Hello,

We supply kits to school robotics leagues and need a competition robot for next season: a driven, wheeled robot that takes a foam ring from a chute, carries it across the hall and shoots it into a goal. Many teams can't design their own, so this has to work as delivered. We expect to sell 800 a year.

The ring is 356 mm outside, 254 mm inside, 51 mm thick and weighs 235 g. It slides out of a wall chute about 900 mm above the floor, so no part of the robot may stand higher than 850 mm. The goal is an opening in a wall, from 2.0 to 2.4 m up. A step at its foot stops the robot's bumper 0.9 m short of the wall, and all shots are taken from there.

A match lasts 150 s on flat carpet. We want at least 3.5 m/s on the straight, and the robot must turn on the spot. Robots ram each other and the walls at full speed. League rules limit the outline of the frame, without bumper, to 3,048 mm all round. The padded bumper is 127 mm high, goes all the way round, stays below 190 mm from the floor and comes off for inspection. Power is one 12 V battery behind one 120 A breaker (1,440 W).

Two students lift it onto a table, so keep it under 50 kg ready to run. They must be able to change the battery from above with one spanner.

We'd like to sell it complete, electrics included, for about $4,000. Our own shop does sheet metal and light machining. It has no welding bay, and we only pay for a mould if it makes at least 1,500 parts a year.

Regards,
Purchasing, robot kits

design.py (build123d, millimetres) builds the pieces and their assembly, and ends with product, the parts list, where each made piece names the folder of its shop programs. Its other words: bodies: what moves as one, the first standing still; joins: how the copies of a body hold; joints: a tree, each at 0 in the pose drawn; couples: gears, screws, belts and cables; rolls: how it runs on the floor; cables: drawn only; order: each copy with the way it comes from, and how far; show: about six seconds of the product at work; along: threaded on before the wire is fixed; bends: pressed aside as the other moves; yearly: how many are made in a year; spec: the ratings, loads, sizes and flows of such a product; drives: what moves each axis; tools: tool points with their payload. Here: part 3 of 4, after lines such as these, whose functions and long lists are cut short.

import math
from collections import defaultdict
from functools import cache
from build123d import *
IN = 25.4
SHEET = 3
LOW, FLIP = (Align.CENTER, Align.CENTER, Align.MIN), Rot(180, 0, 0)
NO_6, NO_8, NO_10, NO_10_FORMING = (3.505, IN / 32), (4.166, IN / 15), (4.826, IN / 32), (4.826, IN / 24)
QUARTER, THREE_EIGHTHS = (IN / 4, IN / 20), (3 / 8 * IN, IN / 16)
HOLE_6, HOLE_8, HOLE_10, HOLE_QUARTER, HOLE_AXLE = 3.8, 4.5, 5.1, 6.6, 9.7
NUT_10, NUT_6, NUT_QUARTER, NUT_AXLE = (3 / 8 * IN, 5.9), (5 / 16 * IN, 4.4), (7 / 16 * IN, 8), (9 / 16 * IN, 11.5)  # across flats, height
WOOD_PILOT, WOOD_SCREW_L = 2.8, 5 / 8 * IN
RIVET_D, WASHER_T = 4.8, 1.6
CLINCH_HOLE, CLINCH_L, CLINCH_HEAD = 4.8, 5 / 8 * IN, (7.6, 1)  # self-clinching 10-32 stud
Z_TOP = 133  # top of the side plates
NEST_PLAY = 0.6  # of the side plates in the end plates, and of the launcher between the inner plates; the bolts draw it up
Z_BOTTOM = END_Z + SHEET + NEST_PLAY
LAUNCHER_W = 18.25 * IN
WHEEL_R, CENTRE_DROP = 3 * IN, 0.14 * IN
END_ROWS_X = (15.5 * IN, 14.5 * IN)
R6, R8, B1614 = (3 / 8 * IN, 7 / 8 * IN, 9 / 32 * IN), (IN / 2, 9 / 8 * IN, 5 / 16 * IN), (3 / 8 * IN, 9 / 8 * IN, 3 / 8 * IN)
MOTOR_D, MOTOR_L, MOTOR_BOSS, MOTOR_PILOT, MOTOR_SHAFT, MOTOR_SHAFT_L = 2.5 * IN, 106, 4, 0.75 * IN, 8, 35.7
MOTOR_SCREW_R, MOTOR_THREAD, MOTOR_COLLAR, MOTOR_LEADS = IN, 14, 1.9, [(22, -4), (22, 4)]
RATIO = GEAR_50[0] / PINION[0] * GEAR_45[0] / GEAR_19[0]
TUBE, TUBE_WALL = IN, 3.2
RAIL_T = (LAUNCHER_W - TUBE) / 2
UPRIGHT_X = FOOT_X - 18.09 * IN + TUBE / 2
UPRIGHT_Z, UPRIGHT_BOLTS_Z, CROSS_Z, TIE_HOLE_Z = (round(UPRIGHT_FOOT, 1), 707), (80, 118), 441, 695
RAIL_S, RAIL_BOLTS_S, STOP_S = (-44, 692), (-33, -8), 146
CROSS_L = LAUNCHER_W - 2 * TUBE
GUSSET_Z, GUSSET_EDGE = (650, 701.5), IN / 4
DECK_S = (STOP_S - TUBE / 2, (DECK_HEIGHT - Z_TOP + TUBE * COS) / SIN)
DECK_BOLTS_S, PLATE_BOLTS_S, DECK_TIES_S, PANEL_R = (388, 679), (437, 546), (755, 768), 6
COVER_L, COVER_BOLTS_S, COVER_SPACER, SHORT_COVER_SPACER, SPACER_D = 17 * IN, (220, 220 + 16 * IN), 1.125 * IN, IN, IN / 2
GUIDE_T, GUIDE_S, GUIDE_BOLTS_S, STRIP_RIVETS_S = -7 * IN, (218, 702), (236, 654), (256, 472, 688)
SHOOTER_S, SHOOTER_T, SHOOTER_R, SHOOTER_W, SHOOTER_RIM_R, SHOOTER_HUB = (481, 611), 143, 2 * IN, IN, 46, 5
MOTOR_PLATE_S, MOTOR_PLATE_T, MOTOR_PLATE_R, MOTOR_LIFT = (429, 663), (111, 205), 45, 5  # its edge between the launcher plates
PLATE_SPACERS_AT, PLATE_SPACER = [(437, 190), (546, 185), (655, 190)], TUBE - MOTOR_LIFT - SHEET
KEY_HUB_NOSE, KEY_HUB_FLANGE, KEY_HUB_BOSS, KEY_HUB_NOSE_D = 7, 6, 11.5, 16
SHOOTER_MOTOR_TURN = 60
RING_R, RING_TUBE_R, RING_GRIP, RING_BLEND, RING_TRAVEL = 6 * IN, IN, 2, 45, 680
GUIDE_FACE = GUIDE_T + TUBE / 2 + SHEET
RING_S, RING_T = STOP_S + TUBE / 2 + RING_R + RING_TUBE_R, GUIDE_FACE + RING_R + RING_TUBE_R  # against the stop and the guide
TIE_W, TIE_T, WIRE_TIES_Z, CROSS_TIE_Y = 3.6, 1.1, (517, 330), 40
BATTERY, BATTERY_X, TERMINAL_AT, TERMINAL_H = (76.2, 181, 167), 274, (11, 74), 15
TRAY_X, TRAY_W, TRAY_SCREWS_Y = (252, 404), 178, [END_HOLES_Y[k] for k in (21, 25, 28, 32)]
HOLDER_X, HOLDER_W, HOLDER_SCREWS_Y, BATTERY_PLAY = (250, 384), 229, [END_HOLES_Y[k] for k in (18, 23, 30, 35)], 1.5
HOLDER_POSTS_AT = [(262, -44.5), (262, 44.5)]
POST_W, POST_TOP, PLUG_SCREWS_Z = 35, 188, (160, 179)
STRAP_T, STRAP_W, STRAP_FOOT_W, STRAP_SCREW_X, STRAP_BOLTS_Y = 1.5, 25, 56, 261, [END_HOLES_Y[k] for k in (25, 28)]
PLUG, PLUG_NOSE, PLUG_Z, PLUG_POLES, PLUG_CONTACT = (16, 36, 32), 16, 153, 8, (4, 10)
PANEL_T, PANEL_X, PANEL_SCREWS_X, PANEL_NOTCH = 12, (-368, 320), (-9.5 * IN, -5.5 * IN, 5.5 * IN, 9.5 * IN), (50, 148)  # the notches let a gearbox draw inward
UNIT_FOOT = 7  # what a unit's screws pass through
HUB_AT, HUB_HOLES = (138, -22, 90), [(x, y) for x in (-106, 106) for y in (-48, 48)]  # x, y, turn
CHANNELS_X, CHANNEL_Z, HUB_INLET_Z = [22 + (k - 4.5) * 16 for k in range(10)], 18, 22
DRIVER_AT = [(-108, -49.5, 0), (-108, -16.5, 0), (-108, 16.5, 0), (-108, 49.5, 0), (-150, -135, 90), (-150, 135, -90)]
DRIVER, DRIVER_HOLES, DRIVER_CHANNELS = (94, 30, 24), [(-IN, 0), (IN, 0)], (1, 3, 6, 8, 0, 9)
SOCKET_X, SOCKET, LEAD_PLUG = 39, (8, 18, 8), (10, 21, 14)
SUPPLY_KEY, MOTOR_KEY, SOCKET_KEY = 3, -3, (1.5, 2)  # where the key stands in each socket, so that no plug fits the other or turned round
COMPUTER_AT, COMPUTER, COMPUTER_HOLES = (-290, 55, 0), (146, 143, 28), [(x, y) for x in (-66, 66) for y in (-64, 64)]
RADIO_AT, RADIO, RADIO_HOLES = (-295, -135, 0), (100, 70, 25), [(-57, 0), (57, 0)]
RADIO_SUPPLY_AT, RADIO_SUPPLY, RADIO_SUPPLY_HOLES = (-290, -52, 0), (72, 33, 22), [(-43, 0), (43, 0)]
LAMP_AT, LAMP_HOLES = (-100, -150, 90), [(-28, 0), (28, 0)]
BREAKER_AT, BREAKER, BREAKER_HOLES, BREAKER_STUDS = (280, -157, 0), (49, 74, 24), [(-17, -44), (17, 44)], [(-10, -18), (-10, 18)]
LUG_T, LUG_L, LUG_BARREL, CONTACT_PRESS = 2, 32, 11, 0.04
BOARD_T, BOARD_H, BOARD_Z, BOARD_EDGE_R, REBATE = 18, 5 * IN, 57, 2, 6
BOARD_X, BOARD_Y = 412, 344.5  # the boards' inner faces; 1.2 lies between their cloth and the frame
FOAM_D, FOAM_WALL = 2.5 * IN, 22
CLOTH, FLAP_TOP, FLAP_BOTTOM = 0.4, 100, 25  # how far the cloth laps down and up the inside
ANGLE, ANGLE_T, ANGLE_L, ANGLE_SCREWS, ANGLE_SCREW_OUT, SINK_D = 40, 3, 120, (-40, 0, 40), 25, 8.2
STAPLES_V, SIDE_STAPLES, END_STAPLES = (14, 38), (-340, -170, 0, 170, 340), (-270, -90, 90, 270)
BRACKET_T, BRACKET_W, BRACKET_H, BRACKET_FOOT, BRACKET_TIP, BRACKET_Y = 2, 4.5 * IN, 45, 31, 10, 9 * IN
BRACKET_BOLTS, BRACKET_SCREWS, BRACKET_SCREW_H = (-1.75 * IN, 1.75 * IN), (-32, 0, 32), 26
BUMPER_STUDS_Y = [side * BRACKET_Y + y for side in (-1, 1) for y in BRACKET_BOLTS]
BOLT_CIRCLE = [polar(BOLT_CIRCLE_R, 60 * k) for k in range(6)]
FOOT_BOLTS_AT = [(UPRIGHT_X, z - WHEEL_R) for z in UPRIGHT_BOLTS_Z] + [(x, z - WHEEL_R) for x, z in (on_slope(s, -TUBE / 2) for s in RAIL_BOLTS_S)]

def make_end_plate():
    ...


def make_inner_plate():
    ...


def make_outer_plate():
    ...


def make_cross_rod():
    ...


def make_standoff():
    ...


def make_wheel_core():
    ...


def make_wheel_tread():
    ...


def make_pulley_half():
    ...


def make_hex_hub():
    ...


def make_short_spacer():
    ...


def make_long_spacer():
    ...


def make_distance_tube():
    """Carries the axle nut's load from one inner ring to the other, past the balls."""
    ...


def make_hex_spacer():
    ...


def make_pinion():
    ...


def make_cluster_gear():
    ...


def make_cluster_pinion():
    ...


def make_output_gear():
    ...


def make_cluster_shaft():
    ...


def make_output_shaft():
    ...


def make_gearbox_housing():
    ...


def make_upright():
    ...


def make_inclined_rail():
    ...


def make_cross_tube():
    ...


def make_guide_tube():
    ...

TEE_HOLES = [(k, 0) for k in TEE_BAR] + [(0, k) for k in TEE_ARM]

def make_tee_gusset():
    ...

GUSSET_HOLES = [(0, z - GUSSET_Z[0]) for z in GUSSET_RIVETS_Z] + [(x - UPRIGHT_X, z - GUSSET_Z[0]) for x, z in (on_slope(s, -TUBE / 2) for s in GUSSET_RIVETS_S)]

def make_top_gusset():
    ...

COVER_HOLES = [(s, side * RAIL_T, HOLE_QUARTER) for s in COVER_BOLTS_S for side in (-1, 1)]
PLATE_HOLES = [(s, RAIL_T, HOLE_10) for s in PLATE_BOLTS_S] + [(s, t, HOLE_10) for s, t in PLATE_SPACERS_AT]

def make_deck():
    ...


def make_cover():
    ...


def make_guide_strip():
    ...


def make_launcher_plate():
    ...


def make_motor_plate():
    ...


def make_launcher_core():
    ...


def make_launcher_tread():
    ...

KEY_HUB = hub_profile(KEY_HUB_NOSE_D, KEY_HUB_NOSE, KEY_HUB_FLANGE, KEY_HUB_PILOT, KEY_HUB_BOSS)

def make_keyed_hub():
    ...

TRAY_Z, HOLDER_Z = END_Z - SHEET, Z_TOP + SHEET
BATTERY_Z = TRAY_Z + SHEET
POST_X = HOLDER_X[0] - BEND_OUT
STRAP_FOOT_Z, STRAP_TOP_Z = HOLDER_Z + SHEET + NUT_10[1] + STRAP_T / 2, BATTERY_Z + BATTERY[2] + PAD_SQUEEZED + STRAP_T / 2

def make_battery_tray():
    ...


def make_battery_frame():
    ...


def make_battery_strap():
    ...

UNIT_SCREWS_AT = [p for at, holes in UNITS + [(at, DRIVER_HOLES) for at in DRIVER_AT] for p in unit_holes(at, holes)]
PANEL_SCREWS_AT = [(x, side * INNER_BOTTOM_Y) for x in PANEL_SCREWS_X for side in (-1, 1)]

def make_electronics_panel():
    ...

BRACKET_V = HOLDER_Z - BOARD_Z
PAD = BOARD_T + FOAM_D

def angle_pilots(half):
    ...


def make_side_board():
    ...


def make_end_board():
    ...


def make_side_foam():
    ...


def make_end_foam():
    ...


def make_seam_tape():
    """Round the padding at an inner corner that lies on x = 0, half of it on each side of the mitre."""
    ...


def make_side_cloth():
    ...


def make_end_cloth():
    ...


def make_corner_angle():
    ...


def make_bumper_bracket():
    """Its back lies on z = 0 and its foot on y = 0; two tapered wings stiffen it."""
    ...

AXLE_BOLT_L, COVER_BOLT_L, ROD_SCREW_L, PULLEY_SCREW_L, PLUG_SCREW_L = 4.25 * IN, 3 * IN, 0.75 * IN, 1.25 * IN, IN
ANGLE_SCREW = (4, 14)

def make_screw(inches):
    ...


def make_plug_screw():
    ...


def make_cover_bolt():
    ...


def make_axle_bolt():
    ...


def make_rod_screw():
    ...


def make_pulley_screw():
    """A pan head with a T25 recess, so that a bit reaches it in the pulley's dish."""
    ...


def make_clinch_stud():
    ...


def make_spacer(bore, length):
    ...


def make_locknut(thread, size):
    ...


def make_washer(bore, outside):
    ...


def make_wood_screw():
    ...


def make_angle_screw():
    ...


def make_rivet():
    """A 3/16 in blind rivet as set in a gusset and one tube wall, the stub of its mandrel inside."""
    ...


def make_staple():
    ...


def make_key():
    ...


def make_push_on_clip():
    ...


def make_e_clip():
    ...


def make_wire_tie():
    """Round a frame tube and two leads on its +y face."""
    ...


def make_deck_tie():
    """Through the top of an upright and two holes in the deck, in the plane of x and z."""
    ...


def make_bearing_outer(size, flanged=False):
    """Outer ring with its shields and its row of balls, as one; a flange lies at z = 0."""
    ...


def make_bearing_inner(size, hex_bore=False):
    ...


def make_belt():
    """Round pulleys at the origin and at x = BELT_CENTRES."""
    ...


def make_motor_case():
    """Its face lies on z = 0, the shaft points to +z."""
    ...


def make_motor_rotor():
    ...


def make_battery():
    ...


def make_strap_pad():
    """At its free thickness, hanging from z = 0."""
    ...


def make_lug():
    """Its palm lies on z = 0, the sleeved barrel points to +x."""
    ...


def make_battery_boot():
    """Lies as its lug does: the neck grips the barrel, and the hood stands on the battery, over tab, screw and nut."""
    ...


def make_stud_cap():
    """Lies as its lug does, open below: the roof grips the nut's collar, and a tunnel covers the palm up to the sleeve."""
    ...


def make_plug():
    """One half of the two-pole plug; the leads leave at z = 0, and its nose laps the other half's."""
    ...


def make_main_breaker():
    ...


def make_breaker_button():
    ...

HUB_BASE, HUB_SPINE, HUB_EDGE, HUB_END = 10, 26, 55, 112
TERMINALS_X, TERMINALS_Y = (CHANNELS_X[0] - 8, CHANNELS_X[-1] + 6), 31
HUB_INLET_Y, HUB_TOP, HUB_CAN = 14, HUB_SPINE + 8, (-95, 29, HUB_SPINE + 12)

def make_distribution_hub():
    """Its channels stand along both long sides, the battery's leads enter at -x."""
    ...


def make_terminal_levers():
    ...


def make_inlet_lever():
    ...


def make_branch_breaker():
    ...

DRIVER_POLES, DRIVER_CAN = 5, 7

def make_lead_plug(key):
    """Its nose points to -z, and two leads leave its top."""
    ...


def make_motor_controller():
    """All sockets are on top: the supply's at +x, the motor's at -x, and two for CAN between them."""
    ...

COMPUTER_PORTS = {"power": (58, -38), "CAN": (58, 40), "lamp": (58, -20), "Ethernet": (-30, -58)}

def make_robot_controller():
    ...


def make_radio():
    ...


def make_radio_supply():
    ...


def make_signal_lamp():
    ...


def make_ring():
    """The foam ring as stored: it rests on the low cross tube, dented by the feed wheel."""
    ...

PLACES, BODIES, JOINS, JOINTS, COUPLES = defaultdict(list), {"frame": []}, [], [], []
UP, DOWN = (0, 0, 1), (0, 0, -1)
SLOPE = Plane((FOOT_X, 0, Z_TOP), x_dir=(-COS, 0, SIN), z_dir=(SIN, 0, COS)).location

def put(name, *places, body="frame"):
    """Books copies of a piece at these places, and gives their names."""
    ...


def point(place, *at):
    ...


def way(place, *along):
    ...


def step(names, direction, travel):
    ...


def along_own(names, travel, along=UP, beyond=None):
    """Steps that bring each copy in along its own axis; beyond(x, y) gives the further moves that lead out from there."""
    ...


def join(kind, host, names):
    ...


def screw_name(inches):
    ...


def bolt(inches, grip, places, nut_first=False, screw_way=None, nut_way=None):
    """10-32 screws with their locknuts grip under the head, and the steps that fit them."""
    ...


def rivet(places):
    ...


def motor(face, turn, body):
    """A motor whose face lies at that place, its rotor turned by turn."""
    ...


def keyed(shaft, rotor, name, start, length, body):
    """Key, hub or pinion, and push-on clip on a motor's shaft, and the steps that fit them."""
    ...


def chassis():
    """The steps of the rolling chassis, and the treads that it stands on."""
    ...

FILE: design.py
def launcher():
    """The steps that build the launcher and bolt it between the inner plates."""
    above, below, under = way(SLOPE, *UP), way(SLOPE, *DOWN), -TUBE - SHEET
    on = lambda s, t, n: SLOPE * Pos(s, t, n)
    front = Plane((UPRIGHT_X, 0, 0), x_dir=UP, z_dir=(-1, 0, 0)).location  # the uprights' plane: x up, y across
    across, quarter_turn = [-RAIL_T, RAIL_T], lambda t: Rot(180 * (t > 0), 0, 0)
    tees = [front * turn * Pos(CROSS_Z, t, TUBE / 2) for turn in (Location(), FLIP) for t in across]
    tees = [p * Pos(0, 0, SHEET / 2) * quarter_turn(t) * Pos(0, 0, -SHEET / 2) for p, t in zip(tees, across * 2)], [
        front * turn * Pos(CROSS_Z + x, t - math.copysign(y, t), TUBE / 2 + SHEET) for turn in (Location(), FLIP) for t in across for x, y in TEE_HOLES]
    uprights, tee_names = put("Upright", *[front * Pos(UPRIGHT_Z[0], t) for t in across]), put("T gusset", *tees[0])
    stand = [
        {"put": put("Cross tube", front * Pos(CROSS_Z, -CROSS_L / 2) * Rot(0, 0, 90))}, step(uprights, (-1, 0, 0), 40),
        step(tee_names[:2], (-1, 0, 0), 20), step(tee_names[2:], (1, 0, 0), 20), *rivet(tees[1]),
    ]
    tee_bolts = [(STOP_S + x, t - math.copysign(y, t)) for t in across for x, y in TEE_HOLES]
    deck = put("Deck", on(0, 0, under))
    lip_bolts = bolt(1.5, SHEET + TUBE + WASHER_T, [on(DECK_BOLTS_S[1], t, 0) for t in across])
    steps = [
        {"put": put("Cross tube", on(STOP_S, -CROSS_L / 2, -TUBE / 2) * Rot(0, 0, 90))},
        step(put("Inclined rail", *[on(RAIL_S[0], t, -TUBE / 2) for t in across]), above, 40),
        step(put("T gusset", *[on(STOP_S, t, SHEET / 2) * quarter_turn(t) * Pos(0, 0, -SHEET / 2) for t in across]), above, 20),
        *bolt(1.5, SHEET + TUBE, [on(s, t, SHEET) for s, t in tee_bolts if s < DECK_S[0]]),
        step(deck, below, 40),
        *bolt(1.5, 2 * SHEET + TUBE, [on(s, t, SHEET) for s, t in tee_bolts if s > DECK_S[0]]),
        *bolt(1.5, SHEET + TUBE, [on(STOP_S, 0, 0)] + [on(DECK_BOLTS_S[0], t, 0) for t in across] + [on(s, -RAIL_T, 0) for s in PLATE_BOLTS_S]),
        lip_bolts[0], step(put("Wide washer", *[on(DECK_BOLTS_S[1], t, under - WASHER_T) for t in across]), below, 15), lip_bolts[1],
    ]
    strip = on(0, GUIDE_FACE, -TUBE) * Rot(90, 0, 0)
    steps += [
        {"group": "guide", "steps": [
            {"put": put("Guide tube", on(GUIDE_S[0], GUIDE_T, -TUBE / 2))}, step(put("Guide strip", strip), way(strip, *DOWN), 20),
            *rivet([strip * Pos(s, TUBE / 2) * FLIP for s in STRIP_RIVETS_S])]},
        step(["@guide"], above, 60), *bolt(1.5, SHEET + TUBE, [on(s, GUIDE_T, 0) for s in GUIDE_BOLTS_S]),
    ]
    head, wheels = [{"put": put("Motor plate", on(0, 0, MOTOR_LIFT - TUBE))}], []
    for s, body in zip(SHOOTER_S, ("feed wheel", "launch wheel")):
        face = on(s, SHOOTER_T, MOTOR_LIFT - TUBE) * Rot(0, 0, SHOOTER_MOTOR_TURN)
        unit = motor(face, 0, body)
        head += [step(unit, below, 50), step(put(screw_name(0.625), *[face * Pos(r, 0, SHEET) for r in (-MOTOR_SCREW_R, MOTOR_SCREW_R)]), above, 40)]
        middle = face * Pos(0, 0, MOTOR_COLLAR + KEY_HUB_NOSE + KEY_HUB_FLANGE + SHOOTER_HUB)
        core, tread = put("Launcher wheel core", middle, body=body), put("Launcher wheel tread", middle, body=body)
        join("overmould", core[0], tread)
        wheels += [
            *keyed(face, unit[1], "Keyed hub", MOTOR_COLLAR, KEY_HUB[-1][1], body)[1],
            {"group": body, "steps": [{"put": core}, {"put": tread, "in_place": "poured"}]}, step([f"@{body}"], above, 60),
            step(put(screw_name(0.625), *[middle * Pos(x, y, SHOOTER_HUB) for x, y in BOLT_CIRCLE], body=body), above, 30),
        ]
    steps += [
        step(put("Launcher plate", on(0, 0, under)), below, 20), step(put("Short plate spacer", *[on(s, t, -TUBE) for s, t in PLATE_SPACERS_AT]), above, 40),
        {"group": "motor plate", "steps": head}, step(["@motor plate"], above, 150),
        step(put("Plate spacer", *[on(s, t, -PLATE_SPACER) for s, t in PLATE_SPACERS_AT]), above, 40), step(put("Launcher plate", on(0, 0, 0)), above, 30),
        *bolt(1.5, 2 * SHEET + TUBE, [on(s, t, SHEET) for s, t, _ in PLATE_HOLES]), *wheels,
        {"group": "stand", "steps": stand}, step(["@stand"], (-1, 0, 0), 150),
    ]
    for side in (-1, 1):
        plane = Plane.XZ.location * Pos(UPRIGHT_X, GUSSET_Z[0], -side * (LAUNCHER_W + SHEET) / 2)
        steps += [step(put("Top gusset", plane * Pos(0, 0, -SHEET / 2)), (0, side, 0), 20), *rivet([plane * Pos(x, y) * quarter_turn(side) * Pos(0, 0, SHEET / 2) for x, y in GUSSET_HOLES[:-1]])]
    bolts, ties = [on(s, t, COVER_SPACER + SHEET) for s, t, _ in COVER_HOLES], put("Deck tie", *[Pos(0, y) * Plane.XZ.location for y in across])
    JOINS.extend([name, host, "tie"] for name, host in zip(ties, uprights))
    steps += [
        step(put("Cover spacer", *[on(s, t, 0) for s, t, _ in COVER_HOLES[:-1]]) + put("Short cover spacer", on(*COVER_HOLES[-1][:2], SHEET)), above, 40),
        step(put("Cover", on(0, 0, COVER_SPACER)), above, 30),
        *along_own(put("Cover bolt", *bolts), 80), *along_own(put("1/4-20 locknut", *[on(s, t, under) * FLIP for s, t, _ in COVER_HOLES]), 20),
        {"put": ties, "in_place": "tied"},
    ]
    feet = [Pos(x, side * (LAUNCHER_W / 2 - TUBE), y + WHEEL_R) * Rot(90 * side, 0, 0) for side in (-1, 1) for x, y in FOOT_BOLTS_AT]
    out_of_bay = lambda x, y: [(0, 0, -130)] if x < 0 else [(0, math.copysign(20, y), 0), (0, 0, 150)]
    return [{"group": "launcher", "steps": steps}, step(["@launcher"], UP, 150), *bolt(1.5, TUBE + NEST_PLAY / 2 + SHEET, feet, nut_way=out_of_bay)]


def unit_place(at):
    return Pos(at[0], at[1], Z_BOTTOM) * Rot(0, 0, at[2])


HUB, COMPUTER_PLACE, BREAKER_PLACE = unit_place(HUB_AT), unit_place(COMPUTER_AT), unit_place(BREAKER_AT)
FIXED_PLUG = Pos(POST_X - PLUG[0] / 2, 0, PLUG_Z)
BATTERY_PLUG = FIXED_PLUG * Pos(0, 0, 2 * PLUG[2] + PLUG_NOSE) * Rot(0, 180, 0)
BATTERY_LUGS = [Plane((BATTERY_X + TERMINAL_AT[0] + SHEET, side * TERMINAL_AT[1], BATTERY_Z + BATTERY[2] - TERMINAL_H / 2), x_dir=UP, z_dir=(1, 0, 0)).location for side in (-1, 1)]
BREAKER_LUGS = [BREAKER_PLACE * Pos(x, y, BREAKER[2]) * Rot(0, 0, 180) for x, y in BREAKER_STUDS]


def electronics():
    """The steps that fill the panel, screw it under the inner plates and plug the motors in."""
    hub = put("Distribution hub", HUB) + put("Terminal levers", HUB, HUB * Pos(0, -TERMINALS_Y - HUB_EDGE)) + put("Inlet lever", *[HUB * Pos(0, y) for y in (-HUB_INLET_Y, HUB_INLET_Y)])
    breakers = put("Branch breaker", *[HUB * Pos(CHANNELS_X[k], 15, HUB_SPINE - 6) for k in DRIVER_CHANNELS])
    fuses = put("Branch fuse", *[HUB * Pos(CHANNELS_X[k], 15, HUB_SPINE - 6) for k in (4, 5)])
    join("press", hub[0], breakers + fuses)  # blades in spring contacts, pulled by hand
    drivers = put("Motor controller", *map(unit_place, DRIVER_AT))
    supply_plugs, motor_plugs = (put(name, *[unit_place(at) * Pos(x, 0, DRIVER[2]) for at in DRIVER_AT]) for name, x in (("Supply plug", SOCKET_X), ("Motor plug", -SOCKET_X)))
    for driver, *plugs in zip(drivers, supply_plugs, motor_plugs):
        join("press", driver, plugs)  # spring contacts, pulled by hand
    units = drivers + put("Robot controller", COMPUTER_PLACE) + put("Radio", unit_place(RADIO_AT))
    units += put("Radio power module", unit_place(RADIO_SUPPLY_AT)) + put("Signal lamp", unit_place(LAMP_AT))
    lugs, nuts, caps = put("Red lug", *BREAKER_LUGS), put("1/4-20 locknut", *[p * Pos(0, 0, LUG_T) for p in BREAKER_LUGS]), put("Stud cap", *BREAKER_LUGS)
    JOINS.extend([cap, nut, "press"] for cap, nut in zip(caps, nuts))
    bolts = [Pos(x, y, Z_BOTTOM + SHEET) for x, y in PANEL_SCREWS_AT]
    fixings = bolt(1, SHEET + PANEL_T + WASHER_T, bolts, screw_way=lambda x, y: [(0, 0, 110), (0, math.copysign(200, y), 0)])
    panel = [
        {"put": put("Electronics panel", Pos(0, 0, Z_BOTTOM - PANEL_T))}, step(hub, UP, 60), step(breakers + fuses, UP, 40), step(units, UP, 60),
        step(put("Main breaker", BREAKER_PLACE) + put("Main breaker button", BREAKER_PLACE * Pos(14, 0, BREAKER[2] + 10)), UP, 60),
        step(put("Wood screw", *[Pos(x, y, Z_BOTTOM + UNIT_FOOT) for x, y in UNIT_SCREWS_AT]), UP, 60),
        step(lugs, UP, 30), step(nuts, UP, 30), step(caps, UP, 30), step(supply_plugs, UP, 30),
    ]
    washers = put("Wide washer", *[p * Pos(0, 0, -SHEET - PANEL_T - WASHER_T) for p in bolts])
    return panel, [*fixings[:-1], step(washers, DOWN, 15), fixings[-1], step(motor_plugs, UP, 80)]


def battery_holder():
    """The steps that fit the holder, and then the battery with its leads. The strap lies on three fixed studs, and comes off from above."""
    top, foot, rear_studs = HOLDER_Z + SHEET, STRAP_FOOT_Z + STRAP_T / 2, [(END_ROWS_X[1], y) for y in STRAP_BOLTS_Y]
    strap, pad = put("Battery strap", Location()), put("Strap pad", Pos(BATTERY_X + BATTERY[0] / 2, 0, STRAP_TOP_Z - STRAP_T / 2))
    join("glue", strap[0], pad)
    plug_screws = [Plane((POST_X - PLUG[0], 0, z), z_dir=(-1, 0, 0)).location for z in PLUG_SCREWS_Z]
    plugs = put("Battery plug", FIXED_PLUG, BATTERY_PLUG)
    join("press", plugs[0], plugs[1:])  # spring contacts, parted by hand
    lugs, boots = (put(f"Red {piece}", BATTERY_LUGS[0]) + put(f"Black {piece}", BATTERY_LUGS[1]) for piece in ("lug", "boot"))
    JOINS.extend([boot, lug, "press"] for boot, lug in zip(boots, lugs))
    forward, downward = lambda x, y: [(-60, 0, 0), (0, 0, 200)], lambda x, y: [(0, 0, -100)]
    return [
        step(put("Battery frame", Pos(0, 0, HOLDER_Z)), UP, 60), *bolt(0.5, 2 * SHEET, [Pos(END_ROWS_X[1], y, top) for y in HOLDER_SCREWS_Y], nut_way=downward),
        *bolt(1.5, 2 * SHEET, [Pos(x, y, Z_TOP) * FLIP for x, y in rear_studs], screw_way=downward),  # the studs go in while the tray isn't yet under them
        *bolt(0.75, SHEET, [Pos(STRAP_SCREW_X, 0, HOLDER_Z) * FLIP], screw_way=downward),
        step(put("Standoff", *[Pos(x, y, BATTERY_Z) for x, y in HOLDER_POSTS_AT]), DOWN, 110), step(put("Rod screw", *[Pos(x, y, top) for x, y in HOLDER_POSTS_AT]), UP, 30),
        step(put("Battery tray", Pos(0, 0, TRAY_Z)), DOWN, 60), step(put("Rod screw", *[Pos(x, y, TRAY_Z) * FLIP for x, y in HOLDER_POSTS_AT]), DOWN, 30),
        *bolt(0.5, 2 * SHEET, [Pos(END_ROWS_X[0], y, TRAY_Z) * FLIP for y in TRAY_SCREWS_Y], nut_way=forward),
        step(plugs[:1], (-1, 0, 0), 30), *along_own(put("Plug screw", *plug_screws), 30),
        *along_own(put("6-32 locknut", *[p * Pos(0, 0, -PLUG[0] - SHEET) * FLIP for p in plug_screws]), 10),
        {"group": "battery", "steps": [
            {"put": put("Battery", Pos(BATTERY_X, 0, BATTERY_Z))}, step(lugs, UP, 30),
            *bolt(0.5, SHEET + LUG_T, [p * Pos(0, 0, -SHEET) * FLIP for p in BATTERY_LUGS]), step(boots, UP, 45)]},
        step(["@battery"], UP, 120),
        step(put("Plate spacer", *[Pos(x, y, top + NUT_10[1]) for x, y in rear_studs]), UP, 80),
        {"group": "strap", "steps": [{"put": strap}, step(pad, DOWN, 100)]}, step(["@strap"], UP, 100),
        step(put("10-32 locknut", Pos(STRAP_SCREW_X, 0, foot), *[Pos(x, y, foot + PLATE_SPACER) for x, y in rear_studs]), UP, 80),
        step(plugs[1:], UP, 30),
    ]


def bumper():
    """The steps that build the bumper, lower it over the frame and bolt it down."""
    walls = [Rot(0, 0, turn) * Pos(0, reach, BOARD_Z) * Plane.XZ.location for turn, reach in ((0, BOARD_Y), (180, BOARD_Y), (90, BOARD_X), (270, BOARD_X))]
    kinds = ["Side", "Side", "End", "End"]
    boards = [put(f"{kind} board", wall)[0] for kind, wall in zip(kinds, walls)]
    corners = [Pos(x * (BOARD_X + ANGLE_T), y * (BOARD_Y + ANGLE_T), BOARD_Z + BOARD_H / 2) * Rot(0, 0, turn) for x, y, turn in ((-1, -1, 0), (1, -1, 90), (1, 1, 180), (-1, 1, 270))]
    pilots = [wall * Pos(x, v) for kind, wall in zip(kinds, walls) for x, v in angle_pilots(BOARD_X if kind == "Side" else BOARD_Y)]
    steps = [{"put": boards[:1]}, step(boards[2:], (0, -1, 0), 30), step(boards[1:2], (0, -1, 0), 30), step(put("Corner angle", *corners), UP, 140), *along_own(put("Angle screw", *pilots), 20)]
    cloths, staples = [], []
    for kind, wall, plank in zip(kinds, walls, boards):
        for v in (FOAM_D / 2, BOARD_H - FOAM_D / 2):
            length = put(f"{kind} foam", wall * Pos(0, v, FOAM_D / 2 - PAD))
            steps.append(step(length, way(wall, *DOWN), 90))
        cloths += put(f"{kind} cloth", wall)
        staples += [wall * Pos(x, v, CLOTH) for x in (SIDE_STAPLES if kind == "Side" else END_STAPLES) for v in STAPLES_V]
    tapes = put("Seam tape", *[wall * Pos(BOARD_X if kind == "Side" else BOARD_Y, 0) for kind, wall in zip(kinds, walls)])
    JOINS.extend([tape, cloths[k], "sew"] for tape, pair in zip(tapes, ((0, 3), (1, 2), (2, 0), (3, 1))) for k in pair)
    brackets = [wall * Pos(side * BRACKET_Y, BRACKET_V, CLOTH) for wall in walls[2:] for side in (-1, 1)]
    steps += [
        *[{"put": [name], "in_place": "wound"} for name in tapes + cloths], *along_own(put("Staple", *staples), 15), *along_own(put("Bumper bracket", *brackets), 40),
        *along_own(put("Wood screw", *[p * Pos(x, BRACKET_SCREW_H, BRACKET_T) for p in brackets for x in BRACKET_SCREWS]), 45),
    ]
    on_studs = lambda name, z: step(put(name, *[Pos(end * END_ROWS_X[0], y, HOLDER_Z + z) for end in (-1, 1) for y in BUMPER_STUDS_Y]), UP, 60)
    return [{"group": "bumper", "steps": steps}, step(["@bumper"], UP, 780), on_studs("Wide washer", BRACKET_T), on_studs("10-32 locknut", BRACKET_T + WASHER_T)]

ORDER, STANDS_ON = chassis()
PANEL_STEPS, PANEL_FIXINGS = electronics()
ORDER += [*launcher(), {"group": "panel", "steps": PANEL_STEPS}, step(["@panel"], DOWN, 120), *PANEL_FIXINGS, *battery_holder()]
WIRE_TIES = put("Wire tie", Pos(UPRIGHT_X, -RAIL_T, WIRE_TIES_Z[0]), Pos(UPRIGHT_X, -RAIL_T, WIRE_TIES_Z[1]), Pos(UPRIGHT_X, RAIL_T, WIRE_TIES_Z[1]) * Rot(0, 0, -90))
WIRE_TIES += put("Wire tie", Pos(UPRIGHT_X, CROSS_TIE_Y, CROSS_Z) * Plane.XZ.location)
JOINS += [[name, host, "tie"] for name, host in zip(WIRE_TIES, ("Upright-1", "Upright-1", "Upright-2", "Cross tube-1"))]
RING_PLACE = SLOPE * Pos(RING_S, RING_T, 0)
ORDER += [{"put": WIRE_TIES, "in_place": "tied"}, *bumper(), step(put("Foam ring", RING_PLACE, body="ring"), way(SLOPE, 1, 0, 0), RING_TRAVEL)]
JOINTS.append({"name": "ring", "type": "slide", "on": "frame", "moves": "ring", "at": point(RING_PLACE, 0, 0, 0), "axis": way(SLOPE, 1, 0, 0), "range": [0, RING_TRAVEL], "loose": True})

# ---------------------------------------------------------------- wiring

AWG_6, AWG_12, AWG_18, CAN_PAIR, ETHERNET = 8.5, 4.2, 2.4, 2.6, 4.5  # the CAN pair and the lamp's twin lead are each one cord
RED, BLACK = "#c8202c plastic", "black rubber"
LEAD_ARCH = 13  # three diameters of 12 AWG


def cable(d, finish, *corners):
    """A lead through these corners, which it takes in bends as wide as its runs allow."""
    points = [Vector(*c) for c in corners]
    runs = [b - a for a, b in zip(points, points[1:])]
    turns = [0, *[math.tan(math.radians(a.get_angle(b)) / 2) for a, b in zip(runs, runs[1:])], 0]
    room = [run.length / max(a + b, 1e-6) for run, a, b in zip(runs, turns, turns[1:])]
    through = [(points[0], runs[0])]
    for k in range(1, len(points) - 1):
        reach = turns[k] * min(room[k - 1], room[k], 8 * d)
        through += [(points[k] - runs[k - 1].normalized() * reach, runs[k - 1]), (points[k] + runs[k].normalized() * reach, runs[k])]
    through.append((points[-1], runs[-1]))
    through = [p for p, q in zip(through, through[1:]) if (p[0] - q[0]).length > 0.5] + through[-1:]
    return {"d": d, "finish": finish, "through": [["frame", [round(v, 2) for v in at], [round(v, 4) for v in along.normalized()]] for at, along in through]}


def channel_end(channel, pole):
    return point(HUB, CHANNELS_X[channel] + 4 * pole, HUB_EDGE, CHANNEL_Z)


def motor_end(number, pole, out=0):
    return point(PLACES["Motor"][number], *MOTOR_LEADS[pole > 0], -MOTOR_L - 2 - out)


def plug_end(number, end, pole, up=0):
    return point(unit_place(DRIVER_AT[number]), end * SOCKET_X, pole * DRIVER_POLES, DRIVER[2] + LEAD_PLUG[2] + up)


def battery_leads():
    lug_end = lambda place, out=0: point(place, LUG_L + out, 0, LUG_BARREL / 2)
    inlet = lambda y, out=0: point(HUB, -HUB_END - out, y, HUB_INLET_Z)
    x, low, high = point(FIXED_PLUG, 0, 0, 0)[0], PLUG_Z, point(BATTERY_PLUG, 0, 0, 0)[2]
    red, black = BATTERY_LUGS
    leads = [
        cable(AWG_6, RED, lug_end(red), lug_end(red, 14), (318, -44, 306), (286, -32, 346), (x, -16, 340), (x - 16, -PLUG_POLES, 285), (x, -PLUG_POLES, high + 10), (x, -PLUG_POLES, high)),
        cable(AWG_6, BLACK, lug_end(black), lug_end(black, 14), (298, 6, 302), (277, -10, 343), (x - 7, 2, 338), (x - 22, PLUG_POLES, 285), (x, PLUG_POLES, high + 10), (x, PLUG_POLES, high)),
    ]
    feed, load, plus, minus = lug_end(BREAKER_LUGS[1]), lug_end(BREAKER_LUGS[0]), -HUB_INLET_Y, HUB_INLET_Y
    return leads + [
        cable(AWG_6, RED, (x, -PLUG_POLES, low), (x, -PLUG_POLES, 112), (196, -70, 108), (196, feed[1], feed[2] + 8), (222, feed[1], feed[2]), feed),
        cable(AWG_6, RED, load, (inlet(plus)[0], load[1], load[2]), inlet(plus, 12), inlet(plus)),
        cable(AWG_6, BLACK, (x, PLUG_POLES, low), (x, PLUG_POLES, 118), (inlet(minus)[0], -90, 132), inlet(minus, 36)[:2] + [132], inlet(minus, 36), inlet(minus)),
    ]


def drive_leads():
    leads = []
    for driver, number in enumerate((0, 1, 2, 3)):
        for pole, finish in ((1, RED), (-1, BLACK)):
            hub, supply, output, brush = channel_end(DRIVER_CHANNELS[driver], pole), plug_end(driver, 1, pole), plug_end(driver, -1, pole), motor_end(number, pole)
            lane, arch, level = output[1], plug_end(driver, 1, pole, LEAD_ARCH), brush[2] + (brush[2] - motor_end(number, -pole)[2]) / 2
            leads += [
                cable(AWG_12, finish, hub, (hub[0] - 20, *hub[1:]), (arch[0] + 40, *arch[1:]), arch, supply),
                cable(AWG_12, finish, brush, (brush[0], lane, level), (output[0], lane, level), output),
            ]
    return leads


def launcher_leads():
    leads, inside, behind, over = [], LAUNCHER_W / 2 - TUBE - AWG_12 / 2 - 0.4, UPRIGHT_X + TUBE / 2 + AWG_12 / 2 + 0.4, Z_BOTTOM + 36
    for pole, finish in ((1, RED), (-1, BLACK)):
        apart = pole * (AWG_12 / 2 + 0.1)
        for driver, side in ((4, -1), (5, 1)):
            hub, arch = channel_end(DRIVER_CHANNELS[driver], pole), plug_end(driver, 1, pole, LEAD_ARCH)
            leads.append(cable(AWG_12, finish, hub, (hub[0] - 18, *hub[1:]), (hub[0] - 52, hub[1], over), (-70, hub[1], over), (-110, hub[1], arch[2]), arch, plug_end(driver, 1, pole)))
        level = plug_end(4, -1, pole, LEAD_ARCH)[2]
        foot = lambda driver, side: [(-300, side * 190 + apart, level), (-190, side * 190 + apart, level), plug_end(driver, -1, pole, LEAD_ARCH), plug_end(driver, -1, pole)]
        x, tube_top, gusset = UPRIGHT_X + apart, CROSS_Z + TUBE / 2 + AWG_12 / 2 + 0.4, behind + SHEET + 2
        leads += [
            cable(AWG_12, finish, motor_end(4, pole), motor_end(4, pole, 16), (gusset, -200 + apart, 450), (gusset, -200 + apart, 378), (x, -inside, 348), (x, -inside, 150 + 2 * apart), *foot(4, -1)),
            cable(AWG_12, finish, motor_end(5, pole), motor_end(5, pole, 16), (-358 + apart, -190, 548), (x, -inside, 534), (x, -inside, tube_top), (x, 118, tube_top), (gusset, 140 - apart, tube_top + 7 + apart),
                  (gusset, RAIL_T - 19 + apart, 452 + apart), (gusset, RAIL_T + apart, 372), (behind, RAIL_T + apart, 350), (behind, RAIL_T + apart, 165), *foot(5, 1)),
        ]
    return leads


def control_leads():
    port = lambda name, dy=0, up=0: point(COMPUTER_PLACE, COMPUTER_PORTS[name][0], COMPUTER_PORTS[name][1] + dy, COMPUTER[2] + 6 + up)
    module = lambda x, dy=0: point(unit_place(RADIO_SUPPLY_AT), x, dy, RADIO_SUPPLY[2] + 4)
    can = lambda driver, side: point(unit_place(DRIVER_AT[driver]), 0, side * DRIVER_CAN, DRIVER[2] + 3)
    arch = lambda d, finish, a, b, z: cable(d, finish, a, (*a[:2], z), (*b[:2], z), b)
    leads, over, above = [], Z_BOTTOM + 48, Z_BOTTOM + 70
    for pole, finish in ((1, RED), (-1, BLACK)):
        for channel, end in ((5, port("power", 3 * pole)), (4, module(25, 3 * pole))):
            hub = channel_end(channel, pole)
            leads.append(cable(AWG_18, finish, hub, (hub[0] - 14, *hub[1:]), (hub[0] - 22, hub[1], above), (-190, hub[1], above), (*end[:2], above), end))
    chain = [port("CAN"), can(5, -1), can(5, 1), can(3, 1), can(3, -1), can(2, 1), can(2, -1), can(1, 1), can(1, -1), can(0, 1), can(0, -1), can(4, -1), can(4, 1), point(HUB, *HUB_CAN)]
    heights = 106, 96, 96, 96, 96, 96, 134
    leads += [arch(CAN_PAIR, "#d8c420 plastic", a, b, z) for a, b, z in zip(chain[::2], chain[1::2], heights)]
    lamp = point(unit_place(LAMP_AT), 0, 22, 8)
    return leads + [
        arch(ETHERNET, "#202020 plastic", port("Ethernet"), module(-25), 108), arch(ETHERNET, "#202020 plastic", module(0), point(unit_place(RADIO_AT), 25, 23, RADIO[2] + 4), 104),
        cable(AWG_18, BLACK, port("lamp"), port("lamp", 0, 22), (lamp[0] - 10, -90, over + 8), (lamp[0] - 10, lamp[1], over), (lamp[0] - 10, *lamp[1:]), lamp),
    ]


if __name__ == "__main__":
    assembly = Compound(children=[
        *[place * make_end_plate() for place in PLACES["End plate"]],  # End plate
        *[place * make_inner_plate() for place in PLACES["Inner plate"]],  # Inner plate
        *[place * make_outer_plate() for place in PLACES["Outer plate"]],  # Outer plate
        *[place * make_cross_rod() for place in PLACES["Cross rod"]],  # Cross rod
        *[place * make_standoff() for place in PLACES["Standoff"]],  # Standoff
        *[place * make_wheel_core() for place in PLACES["Wheel core"]],  # Wheel core
        *[place * make_wheel_tread() for place in PLACES["Wheel tread"]],  # Wheel tread
        *[place * make_pulley_half() for place in PLACES["Pulley half"]],  # Pulley half
        *[place * make_hex_hub() for place in PLACES["Hex hub"]],  # Hex hub
        *[place * make_short_spacer() for place in PLACES["Short spacer"]],  # Short spacer
        *[place * make_long_spacer() for place in PLACES["Long spacer"]],  # Long spacer
        *[place * make_distance_tube() for place in PLACES["Distance tube"]],  # Distance tube
        *[place * make_hex_spacer() for place in PLACES["Hex spacer"]],  # Hex spacer
        *[place * make_gearbox_housing() for place in PLACES["Gearbox housing"]],  # Gearbox housing
        *[place * make_pinion() for place in PLACES["Motor pinion"]],  # Motor pinion
        *[place * make_cluster_gear() for place in PLACES["Cluster gear"]],  # Cluster gear
        *[place * make_cluster_pinion() for place in PLACES["Cluster pinion"]],  # Cluster pinion
        *[place * make_output_gear() for place in PLACES["Output gear"]],  # Output gear
        *[place * make_cluster_shaft() for place in PLACES["Cluster shaft"]],  # Cluster shaft
        *[place * make_output_shaft() for place in PLACES["Output shaft"]],  # Output shaft
        *[place * make_upright() for place in PLACES["Upright"]],  # Upright
        *[place * make_inclined_rail() for place in PLACES["Inclined rail"]],  # Inclined rail
        *[place * make_cross_tube() for place in PLACES["Cross tube"]],  # Cross tube
        *[place * make_tee_gusset() for place in PLACES["T gusset"]],  # T gusset
        *[place * make_top_gusset() for place in PLACES["Top gusset"]],  # Top gusset
        *[place * make_deck() for place in PLACES["Deck"]],  # Deck
        *[place * make_guide_tube() for place in PLACES["Guide tube"]],  # Guide tube
        *[place * make_guide_strip() for place in PLACES["Guide strip"]],  # Guide strip
        *[place * make_motor_plate() for place in PLACES["Motor plate"]],  # Motor plate
        *[place * make_launcher_plate() for place in PLACES["Launcher plate"]],  # Launcher plate
        *[place * make_spacer(HOLE_10, PLATE_SPACER) for place in PLACES["Plate spacer"]],  # Plate spacer
        *[place * make_spacer(HOLE_10, MOTOR_LIFT) for place in PLACES["Short plate spacer"]],  # Short plate spacer
        *[place * make_keyed_hub() for place in PLACES["Keyed hub"]],  # Keyed hub
        *[place * make_launcher_core() for place in PLACES["Launcher wheel core"]],  # Launcher wheel core
        *[place * make_launcher_tread() for place in PLACES["Launcher wheel tread"]],  # Launcher wheel tread
        *[place * make_spacer(HOLE_QUARTER, COVER_SPACER) for place in PLACES["Cover spacer"]],  # Cover spacer
        *[place * make_spacer(HOLE_QUARTER, SHORT_COVER_SPACER) for place in PLACES["Short cover spacer"]],  # Short cover spacer
        *[place * make_cover() for place in PLACES["Cover"]],  # Cover
        *[place * make_battery_tray() for place in PLACES["Battery tray"]],  # Battery tray
        *[place * make_battery_frame() for place in PLACES["Battery frame"]],  # Battery frame
        *[place * make_battery_strap() for place in PLACES["Battery strap"]],  # Battery strap
        *[place * make_electronics_panel() for place in PLACES["Electronics panel"]],  # Electronics panel
        *[place * make_side_board() for place in PLACES["Side board"]],  # Side board
        *[place * make_end_board() for place in PLACES["End board"]],  # End board
        *[place * make_corner_angle() for place in PLACES["Corner angle"]],  # Corner angle
        *[place * make_side_foam() for place in PLACES["Side foam"]],  # Side foam
        *[place * make_end_foam() for place in PLACES["End foam"]],  # End foam
        *[place * make_side_cloth() for place in PLACES["Side cloth"]],  # Side cloth
        *[place * make_end_cloth() for place in PLACES["End cloth"]],  # End cloth
        *[place * make_bumper_bracket() for place in PLACES["Bumper bracket"]],  # Bumper bracket
        *[place * make_motor_case() for place in PLACES["Motor"]],  # Motor
        *[place * make_motor_rotor() for place in PLACES["Motor rotor"]],  # Motor rotor
        *[place * make_key() for place in PLACES["Motor key"]],  # Motor key
        *[place * make_push_on_clip() for place in PLACES["Push-on clip"]],  # Push-on clip
        *[place * make_washer(8.4, 17.5) for place in PLACES["Pinion washer"]],  # Pinion washer
        *[place * make_e_clip() for place in PLACES["E-clip"]],  # E-clip
        *[place * make_belt() for place in PLACES["Drive belt"]],  # Drive belt
        *[place * make_bearing_outer(R6) for place in PLACES["R6 bearing outer ring"]],  # R6 bearing outer ring
        *[place * make_bearing_inner(R6) for place in PLACES["R6 bearing inner ring"]],  # R6 bearing inner ring
        *[place * make_bearing_outer(R6, True) for place in PLACES["FR6 bearing outer ring"]],  # FR6 bearing outer ring
        *[place * make_bearing_inner(R6) for place in PLACES["FR6 bearing inner ring"]],  # FR6 bearing inner ring
        *[place * make_bearing_outer(R8, True) for place in PLACES["Hex bearing outer ring"]],  # Hex bearing outer ring
        *[place * make_bearing_inner(R8, True) for place in PLACES["Hex bearing inner ring"]],  # Hex bearing inner ring
        *[place * make_bearing_outer(R8, True) for place in PLACES["FR8 bearing outer ring"]],  # FR8 bearing outer ring
        *[place * make_bearing_inner(R8) for place in PLACES["FR8 bearing inner ring"]],  # FR8 bearing inner ring
        *[place * make_bearing_outer(B1614) for place in PLACES["Wheel bearing outer ring"]],  # Wheel bearing outer ring
        *[place * make_bearing_inner(B1614) for place in PLACES["Wheel bearing inner ring"]],  # Wheel bearing inner ring
        *[place * make_screw(0.5) for place in PLACES["Screw 10-32 x 0.5"]],  # Screw 10-32 x 0.5
        *[place * make_screw(0.625) for place in PLACES["Screw 10-32 x 0.625"]],  # Screw 10-32 x 0.625
        *[place * make_screw(0.75) for place in PLACES["Screw 10-32 x 0.75"]],  # Screw 10-32 x 0.75
        *[place * make_screw(1) for place in PLACES["Screw 10-32 x 1"]],  # Screw 10-32 x 1
        *[place * make_screw(1.5) for place in PLACES["Screw 10-32 x 1.5"]],  # Screw 10-32 x 1.5
        *[place * make_locknut(NO_10, NUT_10) for place in PLACES["10-32 locknut"]],  # 10-32 locknut
        *[place * make_locknut(NO_6, NUT_6) for place in PLACES["6-32 locknut"]],  # 6-32 locknut
        *[place * make_locknut(QUARTER, NUT_QUARTER) for place in PLACES["1/4-20 locknut"]],  # 1/4-20 locknut
        *[place * make_locknut(THREE_EIGHTHS, NUT_AXLE) for place in PLACES["3/8-16 locknut"]],  # 3/8-16 locknut
        *[place * make_plug_screw() for place in PLACES["Plug screw"]],  # Plug screw
        *[place * make_cover_bolt() for place in PLACES["Cover bolt"]],  # Cover bolt
        *[place * make_axle_bolt() for place in PLACES["Axle bolt"]],  # Axle bolt
        *[place * make_rod_screw() for place in PLACES["Rod screw"]],  # Rod screw
        *[place * make_pulley_screw() for place in PLACES["Pulley screw"]],  # Pulley screw
        *[place * make_clinch_stud() for place in PLACES["Bumper stud"]],  # Bumper stud
        *[place * make_wood_screw() for place in PLACES["Wood screw"]],  # Wood screw
        *[place * make_angle_screw() for place in PLACES["Angle screw"]],  # Angle screw
        *[place * make_rivet() for place in PLACES["Rivet"]],  # Rivet
        *[place * make_staple() for place in PLACES["Staple"]],  # Staple
        *[place * make_seam_tape() for place in PLACES["Seam tape"]],  # Seam tape
        *[place * make_wire_tie() for place in PLACES["Wire tie"]],  # Wire tie
        *[place * make_deck_tie() for place in PLACES["Deck tie"]],  # Deck tie
        *[place * make_battery() for place in PLACES["Battery"]],  # Battery
        *[place * make_strap_pad() for place in PLACES["Strap pad"]],  # Strap pad
        *[place * make_main_breaker() for place in PLACES["Main breaker"]],  # Main breaker
        *[place * make_distribution_hub() for place in PLACES["Distribution hub"]],  # Distribution hub
        *[place * make_terminal_levers() for place in PLACES["Terminal levers"]],  # Terminal levers
        *[place * make_inlet_lever() for place in PLACES["Inlet lever"]],  # Inlet lever
        *[place * make_branch_breaker() for place in PLACES["Branch breaker"]],  # Branch breaker
        *[place * make_motor_controller() for place in PLACES["Motor controller"]],  # Motor controller
        *[place * make_lead_plug(SUPPLY_KEY) for place in PLACES["Supply plug"]],  # Supply plug
        *[place * make_lead_plug(MOTOR_KEY) for place in PLACES["Motor plug"]],  # Motor plug
        *[place * make_robot_controller() for place in PLACES["Robot controller"]],  # Robot controller
        *[place * make_radio() for place in PLACES["Radio"]],  # Radio
        *[place * make_signal_lamp() for place in PLACES["Signal lamp"]],  # Signal lamp
        *[place * make_washer(HOLE_10, 14) for place in PLACES["Wide washer"]],  # Wide washer
        *[place * make_lug() for place in PLACES["Red lug"]],  # Red lug
        *[place * make_lug() for place in PLACES["Black lug"]],  # Black lug
        *[place * make_battery_boot() for place in PLACES["Red boot"]],  # Red boot
        *[place * make_battery_boot() for place in PLACES["Black boot"]],  # Black boot
        *[place * make_stud_cap() for place in PLACES["Stud cap"]],  # Stud cap
        *[place * make_plug() for place in PLACES["Battery plug"]],  # Battery plug
        *[place * make_breaker_button() for place in PLACES["Main breaker button"]],  # Main breaker button
        *[place * make_branch_breaker() for place in PLACES["Branch fuse"]],  # Branch fuse
        *[place * make_radio_supply() for place in PLACES["Radio power module"]],  # Radio power module
        *[place * make_ring() for place in PLACES["Foam ring"]],  # Foam ring
    ])

SHEET_ALLOY, BAR_ALLOY, GEAR_STEEL = "aluminium 5052-H32", "aluminium 6061-T6", "alloy steel 42CrMo4"
MOTOR_NAME, STALL_TORQUE, STALL_AMPS, FREE_AMPS, FREE_SPEED = "brushed DC motor 2.5 in, 12 V 337 W, 5310 rpm, 2.42 N m stalled", 2.42, 133, 2.7, 5310 * 6
RATED_AMPS, DRIVE_AMPS, LAUNCHER_AMPS = 27, 60, 80  # the motor's normal load, and the controllers' limits
GEAR_EFFICIENCY = 0.92  # of two greased spur stages
HUB_NAME, BREAKER_NAME = "power distribution hub 12 V, 20 channels of 40 A, with CAN", "main circuit breaker and switch 120 A, with its stop button"


def torque(amps):
    return STALL_TORQUE * (amps - FREE_AMPS) / (STALL_AMPS - FREE_AMPS)


def side_torque(amps):
    return 2 * torque(amps) * RATIO * GEAR_EFFICIENCY


def made(folder, material, finish, **more):
    return {"folder": folder, "material": material, "finish": finish, **more}


def bought(name, material, finish, grams, **more):
    return {"bought": name, "material": material, "finish": finish, "grams": grams, **more}


def thread(size, male, start, end, at=(0, 0), forming=False):
    return {"male": male, "d": size[0], "pitch": round(size[1], 4) * (-1 if forming else 1), "from": [*at, start], "to": [*at, end]}


def bought_screw(name, size, length, finish="zinc steel", forming=False, threaded=None):
    return bought(name, "alloy steel", finish, round(0.0055 * size[0] ** 2 * (length + 2 * size[0]), 1), threads=[thread(size, True, (threaded or length) - length, -length, forming=forming)])


def bought_nut(name, size, nut):
    return bought(f"nylon-insert locknut {name}", "steel", "zinc steel", round(0.0035 * nut[0] ** 2 * nut[1], 1), threads=[thread(size, False, 0, 0.75 * nut[1])])


def bought_bearing(kind, name, grams):
    return {f"{kind} {ring} ring": bought(f"ball bearing {name}", "bearing steel 100Cr6", "steel", round(grams * share, 1)) for ring, share in (("outer", 0.7), ("inner", 0.3))}


product = {
    "name": "Competition robot with tilted ring launcher",
    "yearly": 800,
    "pieces": {
        "End plate": made("end_plate", SHEET_ALLOY, "aluminium"),
        "Inner plate": made("inner_plate", SHEET_ALLOY, "aluminium"),
        "Outer plate": made("outer_plate", SHEET_ALLOY, "aluminium"),
        "Cross rod": made("cross_rod", BAR_ALLOY, "aluminium"),
        "Standoff": made("standoff", BAR_ALLOY, "aluminium"),
        "Wheel core": made("wheel_core", "PC", "black plastic"),
        "Wheel tread": made("wheel_tread", "TPU", "#3c3d42 plastic"),
        "Pulley half": made("pulley_half", "PC", "black plastic"),
        "Hex hub": made("hex_hub", BAR_ALLOY, "aluminium"),
        "Short spacer": made("short_spacer", BAR_ALLOY, "aluminium"),
        "Long spacer": made("long_spacer", BAR_ALLOY, "aluminium"),
        "Distance tube": made("distance_tube", BAR_ALLOY, "aluminium"),
        "Hex spacer": made("hex_spacer", "acetal (POM)", "black plastic"),
        "Gearbox housing": made("gearbox_housing", "PA6-GF30", "black plastic"),
        "Motor pinion": made("pinion", GEAR_STEEL, "steel"),
        "Cluster gear": made("cluster_gear", GEAR_STEEL, "steel"),
        "Cluster pinion": made("cluster_pinion", GEAR_STEEL, "steel"),
        "Output gear": made("output_gear", GEAR_STEEL, "steel"),
        "Cluster shaft": made("cluster_shaft", GEAR_STEEL, "steel"),
        "Output shaft": made("output_shaft", GEAR_STEEL, "steel"),
        "Upright": made("upright", BAR_ALLOY, "aluminium"),
        "Inclined rail": made("inclined_rail", BAR_ALLOY, "aluminium"),
        "Cross tube": made("cross_tube", BAR_ALLOY, "aluminium"),
        "T gusset": made("tee_gusset", SHEET_ALLOY, "aluminium"),
        "Top gusset": made("top_gusset", SHEET_ALLOY, "aluminium"),
        "Deck": made("deck", "PC", "#16161c clear", set=True),  # routed flat; once bolted on, its lip is bent hot over a form, so it keeps no stress and the ties only steady it
        "Guide tube": made("guide_tube", BAR_ALLOY, "aluminium"),
        "Guide strip": made("guide_strip", "PET", "clear"),  # cut and bent hot in one route, for which the laser would char polycarbonate
        "Motor plate": made("motor_plate", SHEET_ALLOY, "aluminium"),
        "Launcher plate": made("launcher_plate", SHEET_ALLOY, "aluminium"),
        "Keyed hub": made("keyed_hub", BAR_ALLOY, "aluminium", threads=[thread(NO_10, False, KEY_HUB_NOSE, KEY_HUB_NOSE + KEY_HUB_FLANGE, at) for at in BOLT_CIRCLE]),
        "Launcher wheel core": made("launcher_core", "PC", "black plastic"),
        "Launcher wheel tread": made("launcher_tread", "TPU", "#f07820 plastic"),
        "Cover": made("cover", "PC", "clear"),
        "Battery tray": made("battery_tray", SHEET_ALLOY, "aluminium"),
        "Battery frame": made("battery_frame", SHEET_ALLOY, "aluminium"),
        "Battery strap": made("battery_strap", SHEET_ALLOY, "black paint"),
        "Electronics panel": made("electronics_panel", "plywood", "plywood"),
        "Side board": made("side_board", "plywood", "plywood"),
        "End board": made("end_board", "plywood", "plywood"),
        "Corner angle": made("corner_angle", BAR_ALLOY, "aluminium"),
        "Side foam": made("side_foam", "foam", "#3f8fe0 foam"),
        "End foam": made("end_foam", "foam", "#3f8fe0 foam"),
        "Side cloth": made("side_cloth", "fabric", "#2c55d4 fabric"),
        "End cloth": made("end_cloth", "fabric", "#2c55d4 fabric"),
        "Bumper bracket": made("bumper_bracket", SHEET_ALLOY, "aluminium"),
        "Motor": bought(MOTOR_NAME, "steel", "black paint", 900, threads=[thread(NO_10, False, 0, -MOTOR_THREAD, (x, 0)) for x in (-MOTOR_SCREW_R, MOTOR_SCREW_R)]),
        "Motor rotor": bought(MOTOR_NAME, "steel", "steel", 370),
        "Motor key": bought("parallel key DIN6885 B 2 x 2 x 10", "steel C45", "steel", 0.3),
        "Push-on clip": bought("push-on retaining clip for an 8 mm shaft", "spring steel", "blackened steel", 0.5),
        "Pinion washer": bought("flat washer 5/16 in", "steel", "zinc steel", 2.3),
        "E-clip": {"bought": "DIN6799 10"},
        "Drive belt": bought("timing belt HTD 5M, 5 mm pitch, 15 wide, endless, 800 long, 160 teeth", "rubber", "black rubber", 45, flexible=True),
        **bought_bearing("R6 bearing", "R6ZZ, 3/8 x 7/8 x 9/32 in", 11),
        **bought_bearing("FR6 bearing", "FR6ZZ, flanged, 3/8 x 7/8 x 9/32 in", 13),
        **bought_bearing("Hex bearing", "FR8ZZ, flanged, 1/2 hex x 1-1/8 x 5/16 in", 22),
        **bought_bearing("FR8 bearing", "FR8ZZ, flanged, 1/2 x 1-1/8 x 5/16 in", 23),
        **bought_bearing("Wheel bearing", "1614ZZ, 3/8 x 1-1/8 x 3/8 in", 28),
        **{screw_name(k): bought_screw(f"socket cap screw 10-32 x {k} in, fully threaded" + ", nylon locking patch" * (k == 0.625), NO_10, k * IN, "blackened steel") for k in (0.5, 0.625, 0.75, 1, 1.5)},
        "10-32 locknut": bought_nut("10-32", NO_10, NUT_10),
        "6-32 locknut": bought_nut("6-32", NO_6, NUT_6),
        "1/4-20 locknut": bought_nut("1/4-20", QUARTER, NUT_QUARTER),
        "3/8-16 locknut": bought_nut("3/8-16", THREE_EIGHTHS, NUT_AXLE),
        "Plug screw": bought_screw("socket cap screw 6-32 x 1 in", NO_6, PLUG_SCREW_L),
        "Cover bolt": bought_screw("hexagon bolt 1/4-20 x 3 in", QUARTER, COVER_BOLT_L, threaded=0.75 * IN),
        "Axle bolt": bought_screw("hexagon bolt 3/8-16 x 4.25 in", THREE_EIGHTHS, AXLE_BOLT_L, threaded=IN),
        "Rod screw": bought_screw("thread-forming screw 1/4-20 x 0.75 in, hexagon washer head", QUARTER, ROD_SCREW_L, forming=True),
        "Pulley screw": bought_screw("thread-forming screw 10-24 x 1.25 in, pan head, hexalobular T25", NO_10_FORMING, PULLEY_SCREW_L, forming=True),
        "Bumper stud": bought_screw("self-clinching stud 10-32 x 5/8 in, heavy head, for a 4.8 hole", NO_10, CLINCH_L, threaded=CLINCH_L - SHEET),
        "Wood screw": bought_screw("pan head wood screw no. 8 x 5/8 in", NO_8, WOOD_SCREW_L, forming=True),
        "Angle screw": {"bought": "WOOD {}x{}".format(*ANGLE_SCREW)},
        "Wide washer": bought("flat washer no. 10, wide", "steel", "zinc steel", 1.7),
        "Plate spacer": bought("round spacer no. 10, 1/2 in across, 11/16 in long", "aluminium", "aluminium", 5),
        "Short plate spacer": bought("round spacer no. 10, 1/2 in across, 5 mm long", "aluminium", "aluminium", 1.4),
        "Cover spacer": bought("round spacer 1/4 in, 1/2 in across, 1-1/8 in long, nylon", "pa66", "black plastic", 3),
        "Short cover spacer": bought("round spacer 1/4 in, 1/2 in across, 1 in long, nylon", "pa66", "black plastic", 2.7),  # stands on the upper launcher plate
        "Rivet": bought("blind rivet 4.8 x 12, dome, aluminium, grip 6 to 8", "aluminium AlMg3.5", "aluminium", 1.2, set=True),
        "Staple": bought("staple 140/10, crown 10.6 x leg 10, flat wire", "zinc steel", "zinc steel", 0.2),
        "Seam tape": bought("woven nylon seam tape 1 in, 200 long", "fabric", "#2c55d4 fabric", 1.5),
        "Wire tie": bought("cable tie 3.6 x 140, nylon, 180 N", "pa66", "white plastic", 0.8, flexible=True),
        "Deck tie": bought("cable tie 3.6 x 200, nylon, 180 N", "pa66", "white plastic", 1.1, flexible=True),
        "Battery": bought("sealed lead-acid battery 12 V 18 Ah", "ABS", "#b4b6ba plastic", 5800),
        "Strap pad": bought("self-adhesive foam tape 1 x 1/4 in, 60 long", "foam", "black foam", 1),
        "Red lug": bought("crimp lug 6 AWG, 1/4 in eye, sleeved", "copper", RED, 9),
        "Black lug": bought("crimp lug 6 AWG, 1/4 in eye, sleeved", "copper", "black plastic", 9),
        "Red boot": bought("insulating terminal boot for a 6 AWG lug", "rubber", "#c8202c rubber", 3),
        "Black boot": bought("insulating terminal boot for a 6 AWG lug", "rubber", "black rubber", 3),
        "Stud cap": bought("insulating terminal cap for a 1/4 in stud with its lug", "rubber", "#c8202c rubber", 2.5),
        "Battery plug": bought("two-pole battery plug 120 A, keyed, for 6 AWG", "PC", "#ece0e0 plastic", 40),
        "Main breaker": bought(BREAKER_NAME, "bakelite", "black plastic", 115, threads=[thread(QUARTER, True, BREAKER[2], BREAKER[2] + 13, at) for at in BREAKER_STUDS]),
        "Main breaker button": bought(BREAKER_NAME, "bakelite", RED, 1),
        "Distribution hub": bought(HUB_NAME, "ABS", "#2a2b2f plastic", 400),
        "Terminal levers": bought(HUB_NAME, "PA6", "#f2701c plastic", 60),
        "Inlet lever": bought(HUB_NAME, "PA6", "#f2701c plastic", 2),
        "Branch breaker": bought("self-resetting blade breaker 40 A", "PA6", "#f2701c plastic", 6),
        "Branch fuse": bought("blade fuse 10 A", "PA6", RED, 2),
        "Motor controller": bought("motor controller for brushed DC motors, 12 V 60 A, 100 A peak, with CAN and a timed current limit", "aluminium", "black plastic", 110),
        "Supply plug": bought("two-pole plug 45 A, 90 A peak, key A, for 12 AWG", "PA6", RED, 7),
        "Motor plug": bought("two-pole plug 45 A, 90 A peak, key B, for 12 AWG", "PA6", "black plastic", 7),
        "Robot controller": bought("robot controller 12 V 5 W, with CAN and Ethernet", "ABS", "#8a9098 plastic", 330),
        "Radio": bought("wireless radio 18 V 5 W, supplied over Ethernet", "ABS", "white plastic", 150),
        "Radio power module": bought("radio power module, 12 V to 18 V 1 A over Ethernet", "ABS", "black plastic", 35),
        "Signal lamp": bought("signal lamp, LED, 12 V 1 W, orange", "PC", "#ff8c1a plastic", 60),
        "Foam ring": bought("foam game ring 14 x 10 x 2 in", "foam", "#ff5a2a foam", 235, prop=True),
    },
    "bodies": BODIES,
    "joins": JOINS,
    "joints": JOINTS,
    "couples": COUPLES,
    "bends": [["Foam ring-1", f"Launcher wheel tread-{k}"] for k in (1, 2)],
    # It stands level on the dropped centre wheels; in use it rocks 0.7 degrees onto the front or the rear pair
    "rolls": {"along": [-1, 0, 0], "wheels": [["left drive", STANDS_ON[0]], ["right drive", STANDS_ON[1]]]},
    # Rated at the motor's normal load of 27 A. Peak is at the controllers' limits, 60 A a drive motor and 80 A a launcher motor, which last 2 s and then fall back to 27 A:
    # a stalled motor then makes 66 W and warms by 62 K in a 150 s match. Each side's figures are those of both its motors, of which one is named
    "drives": [
        *[{"joint": joint, "by": [f"Motor-{k}", f"Motor rotor-{k}"], "rated": round(side_torque(RATED_AMPS), 1), "peak": round(side_torque(DRIVE_AMPS), 1), "speed": round(FREE_SPEED / RATIO)} for joint, k in (("left drive", 1), ("right drive", 3))],
        *[{"joint": joint, "by": [f"Motor-{k}", f"Motor rotor-{k}"], "rated": round(torque(RATED_AMPS), 2), "peak": round(torque(LAUNCHER_AMPS), 2), "speed": FREE_SPEED} for joint, k in (("feed wheel", 5), ("launch wheel", 6))],
    ],
    "tools": [{"on": "Deck-1", "at": point(SLOPE, RING_S, RING_T, -TUBE), "payload_kg": 0.235}],
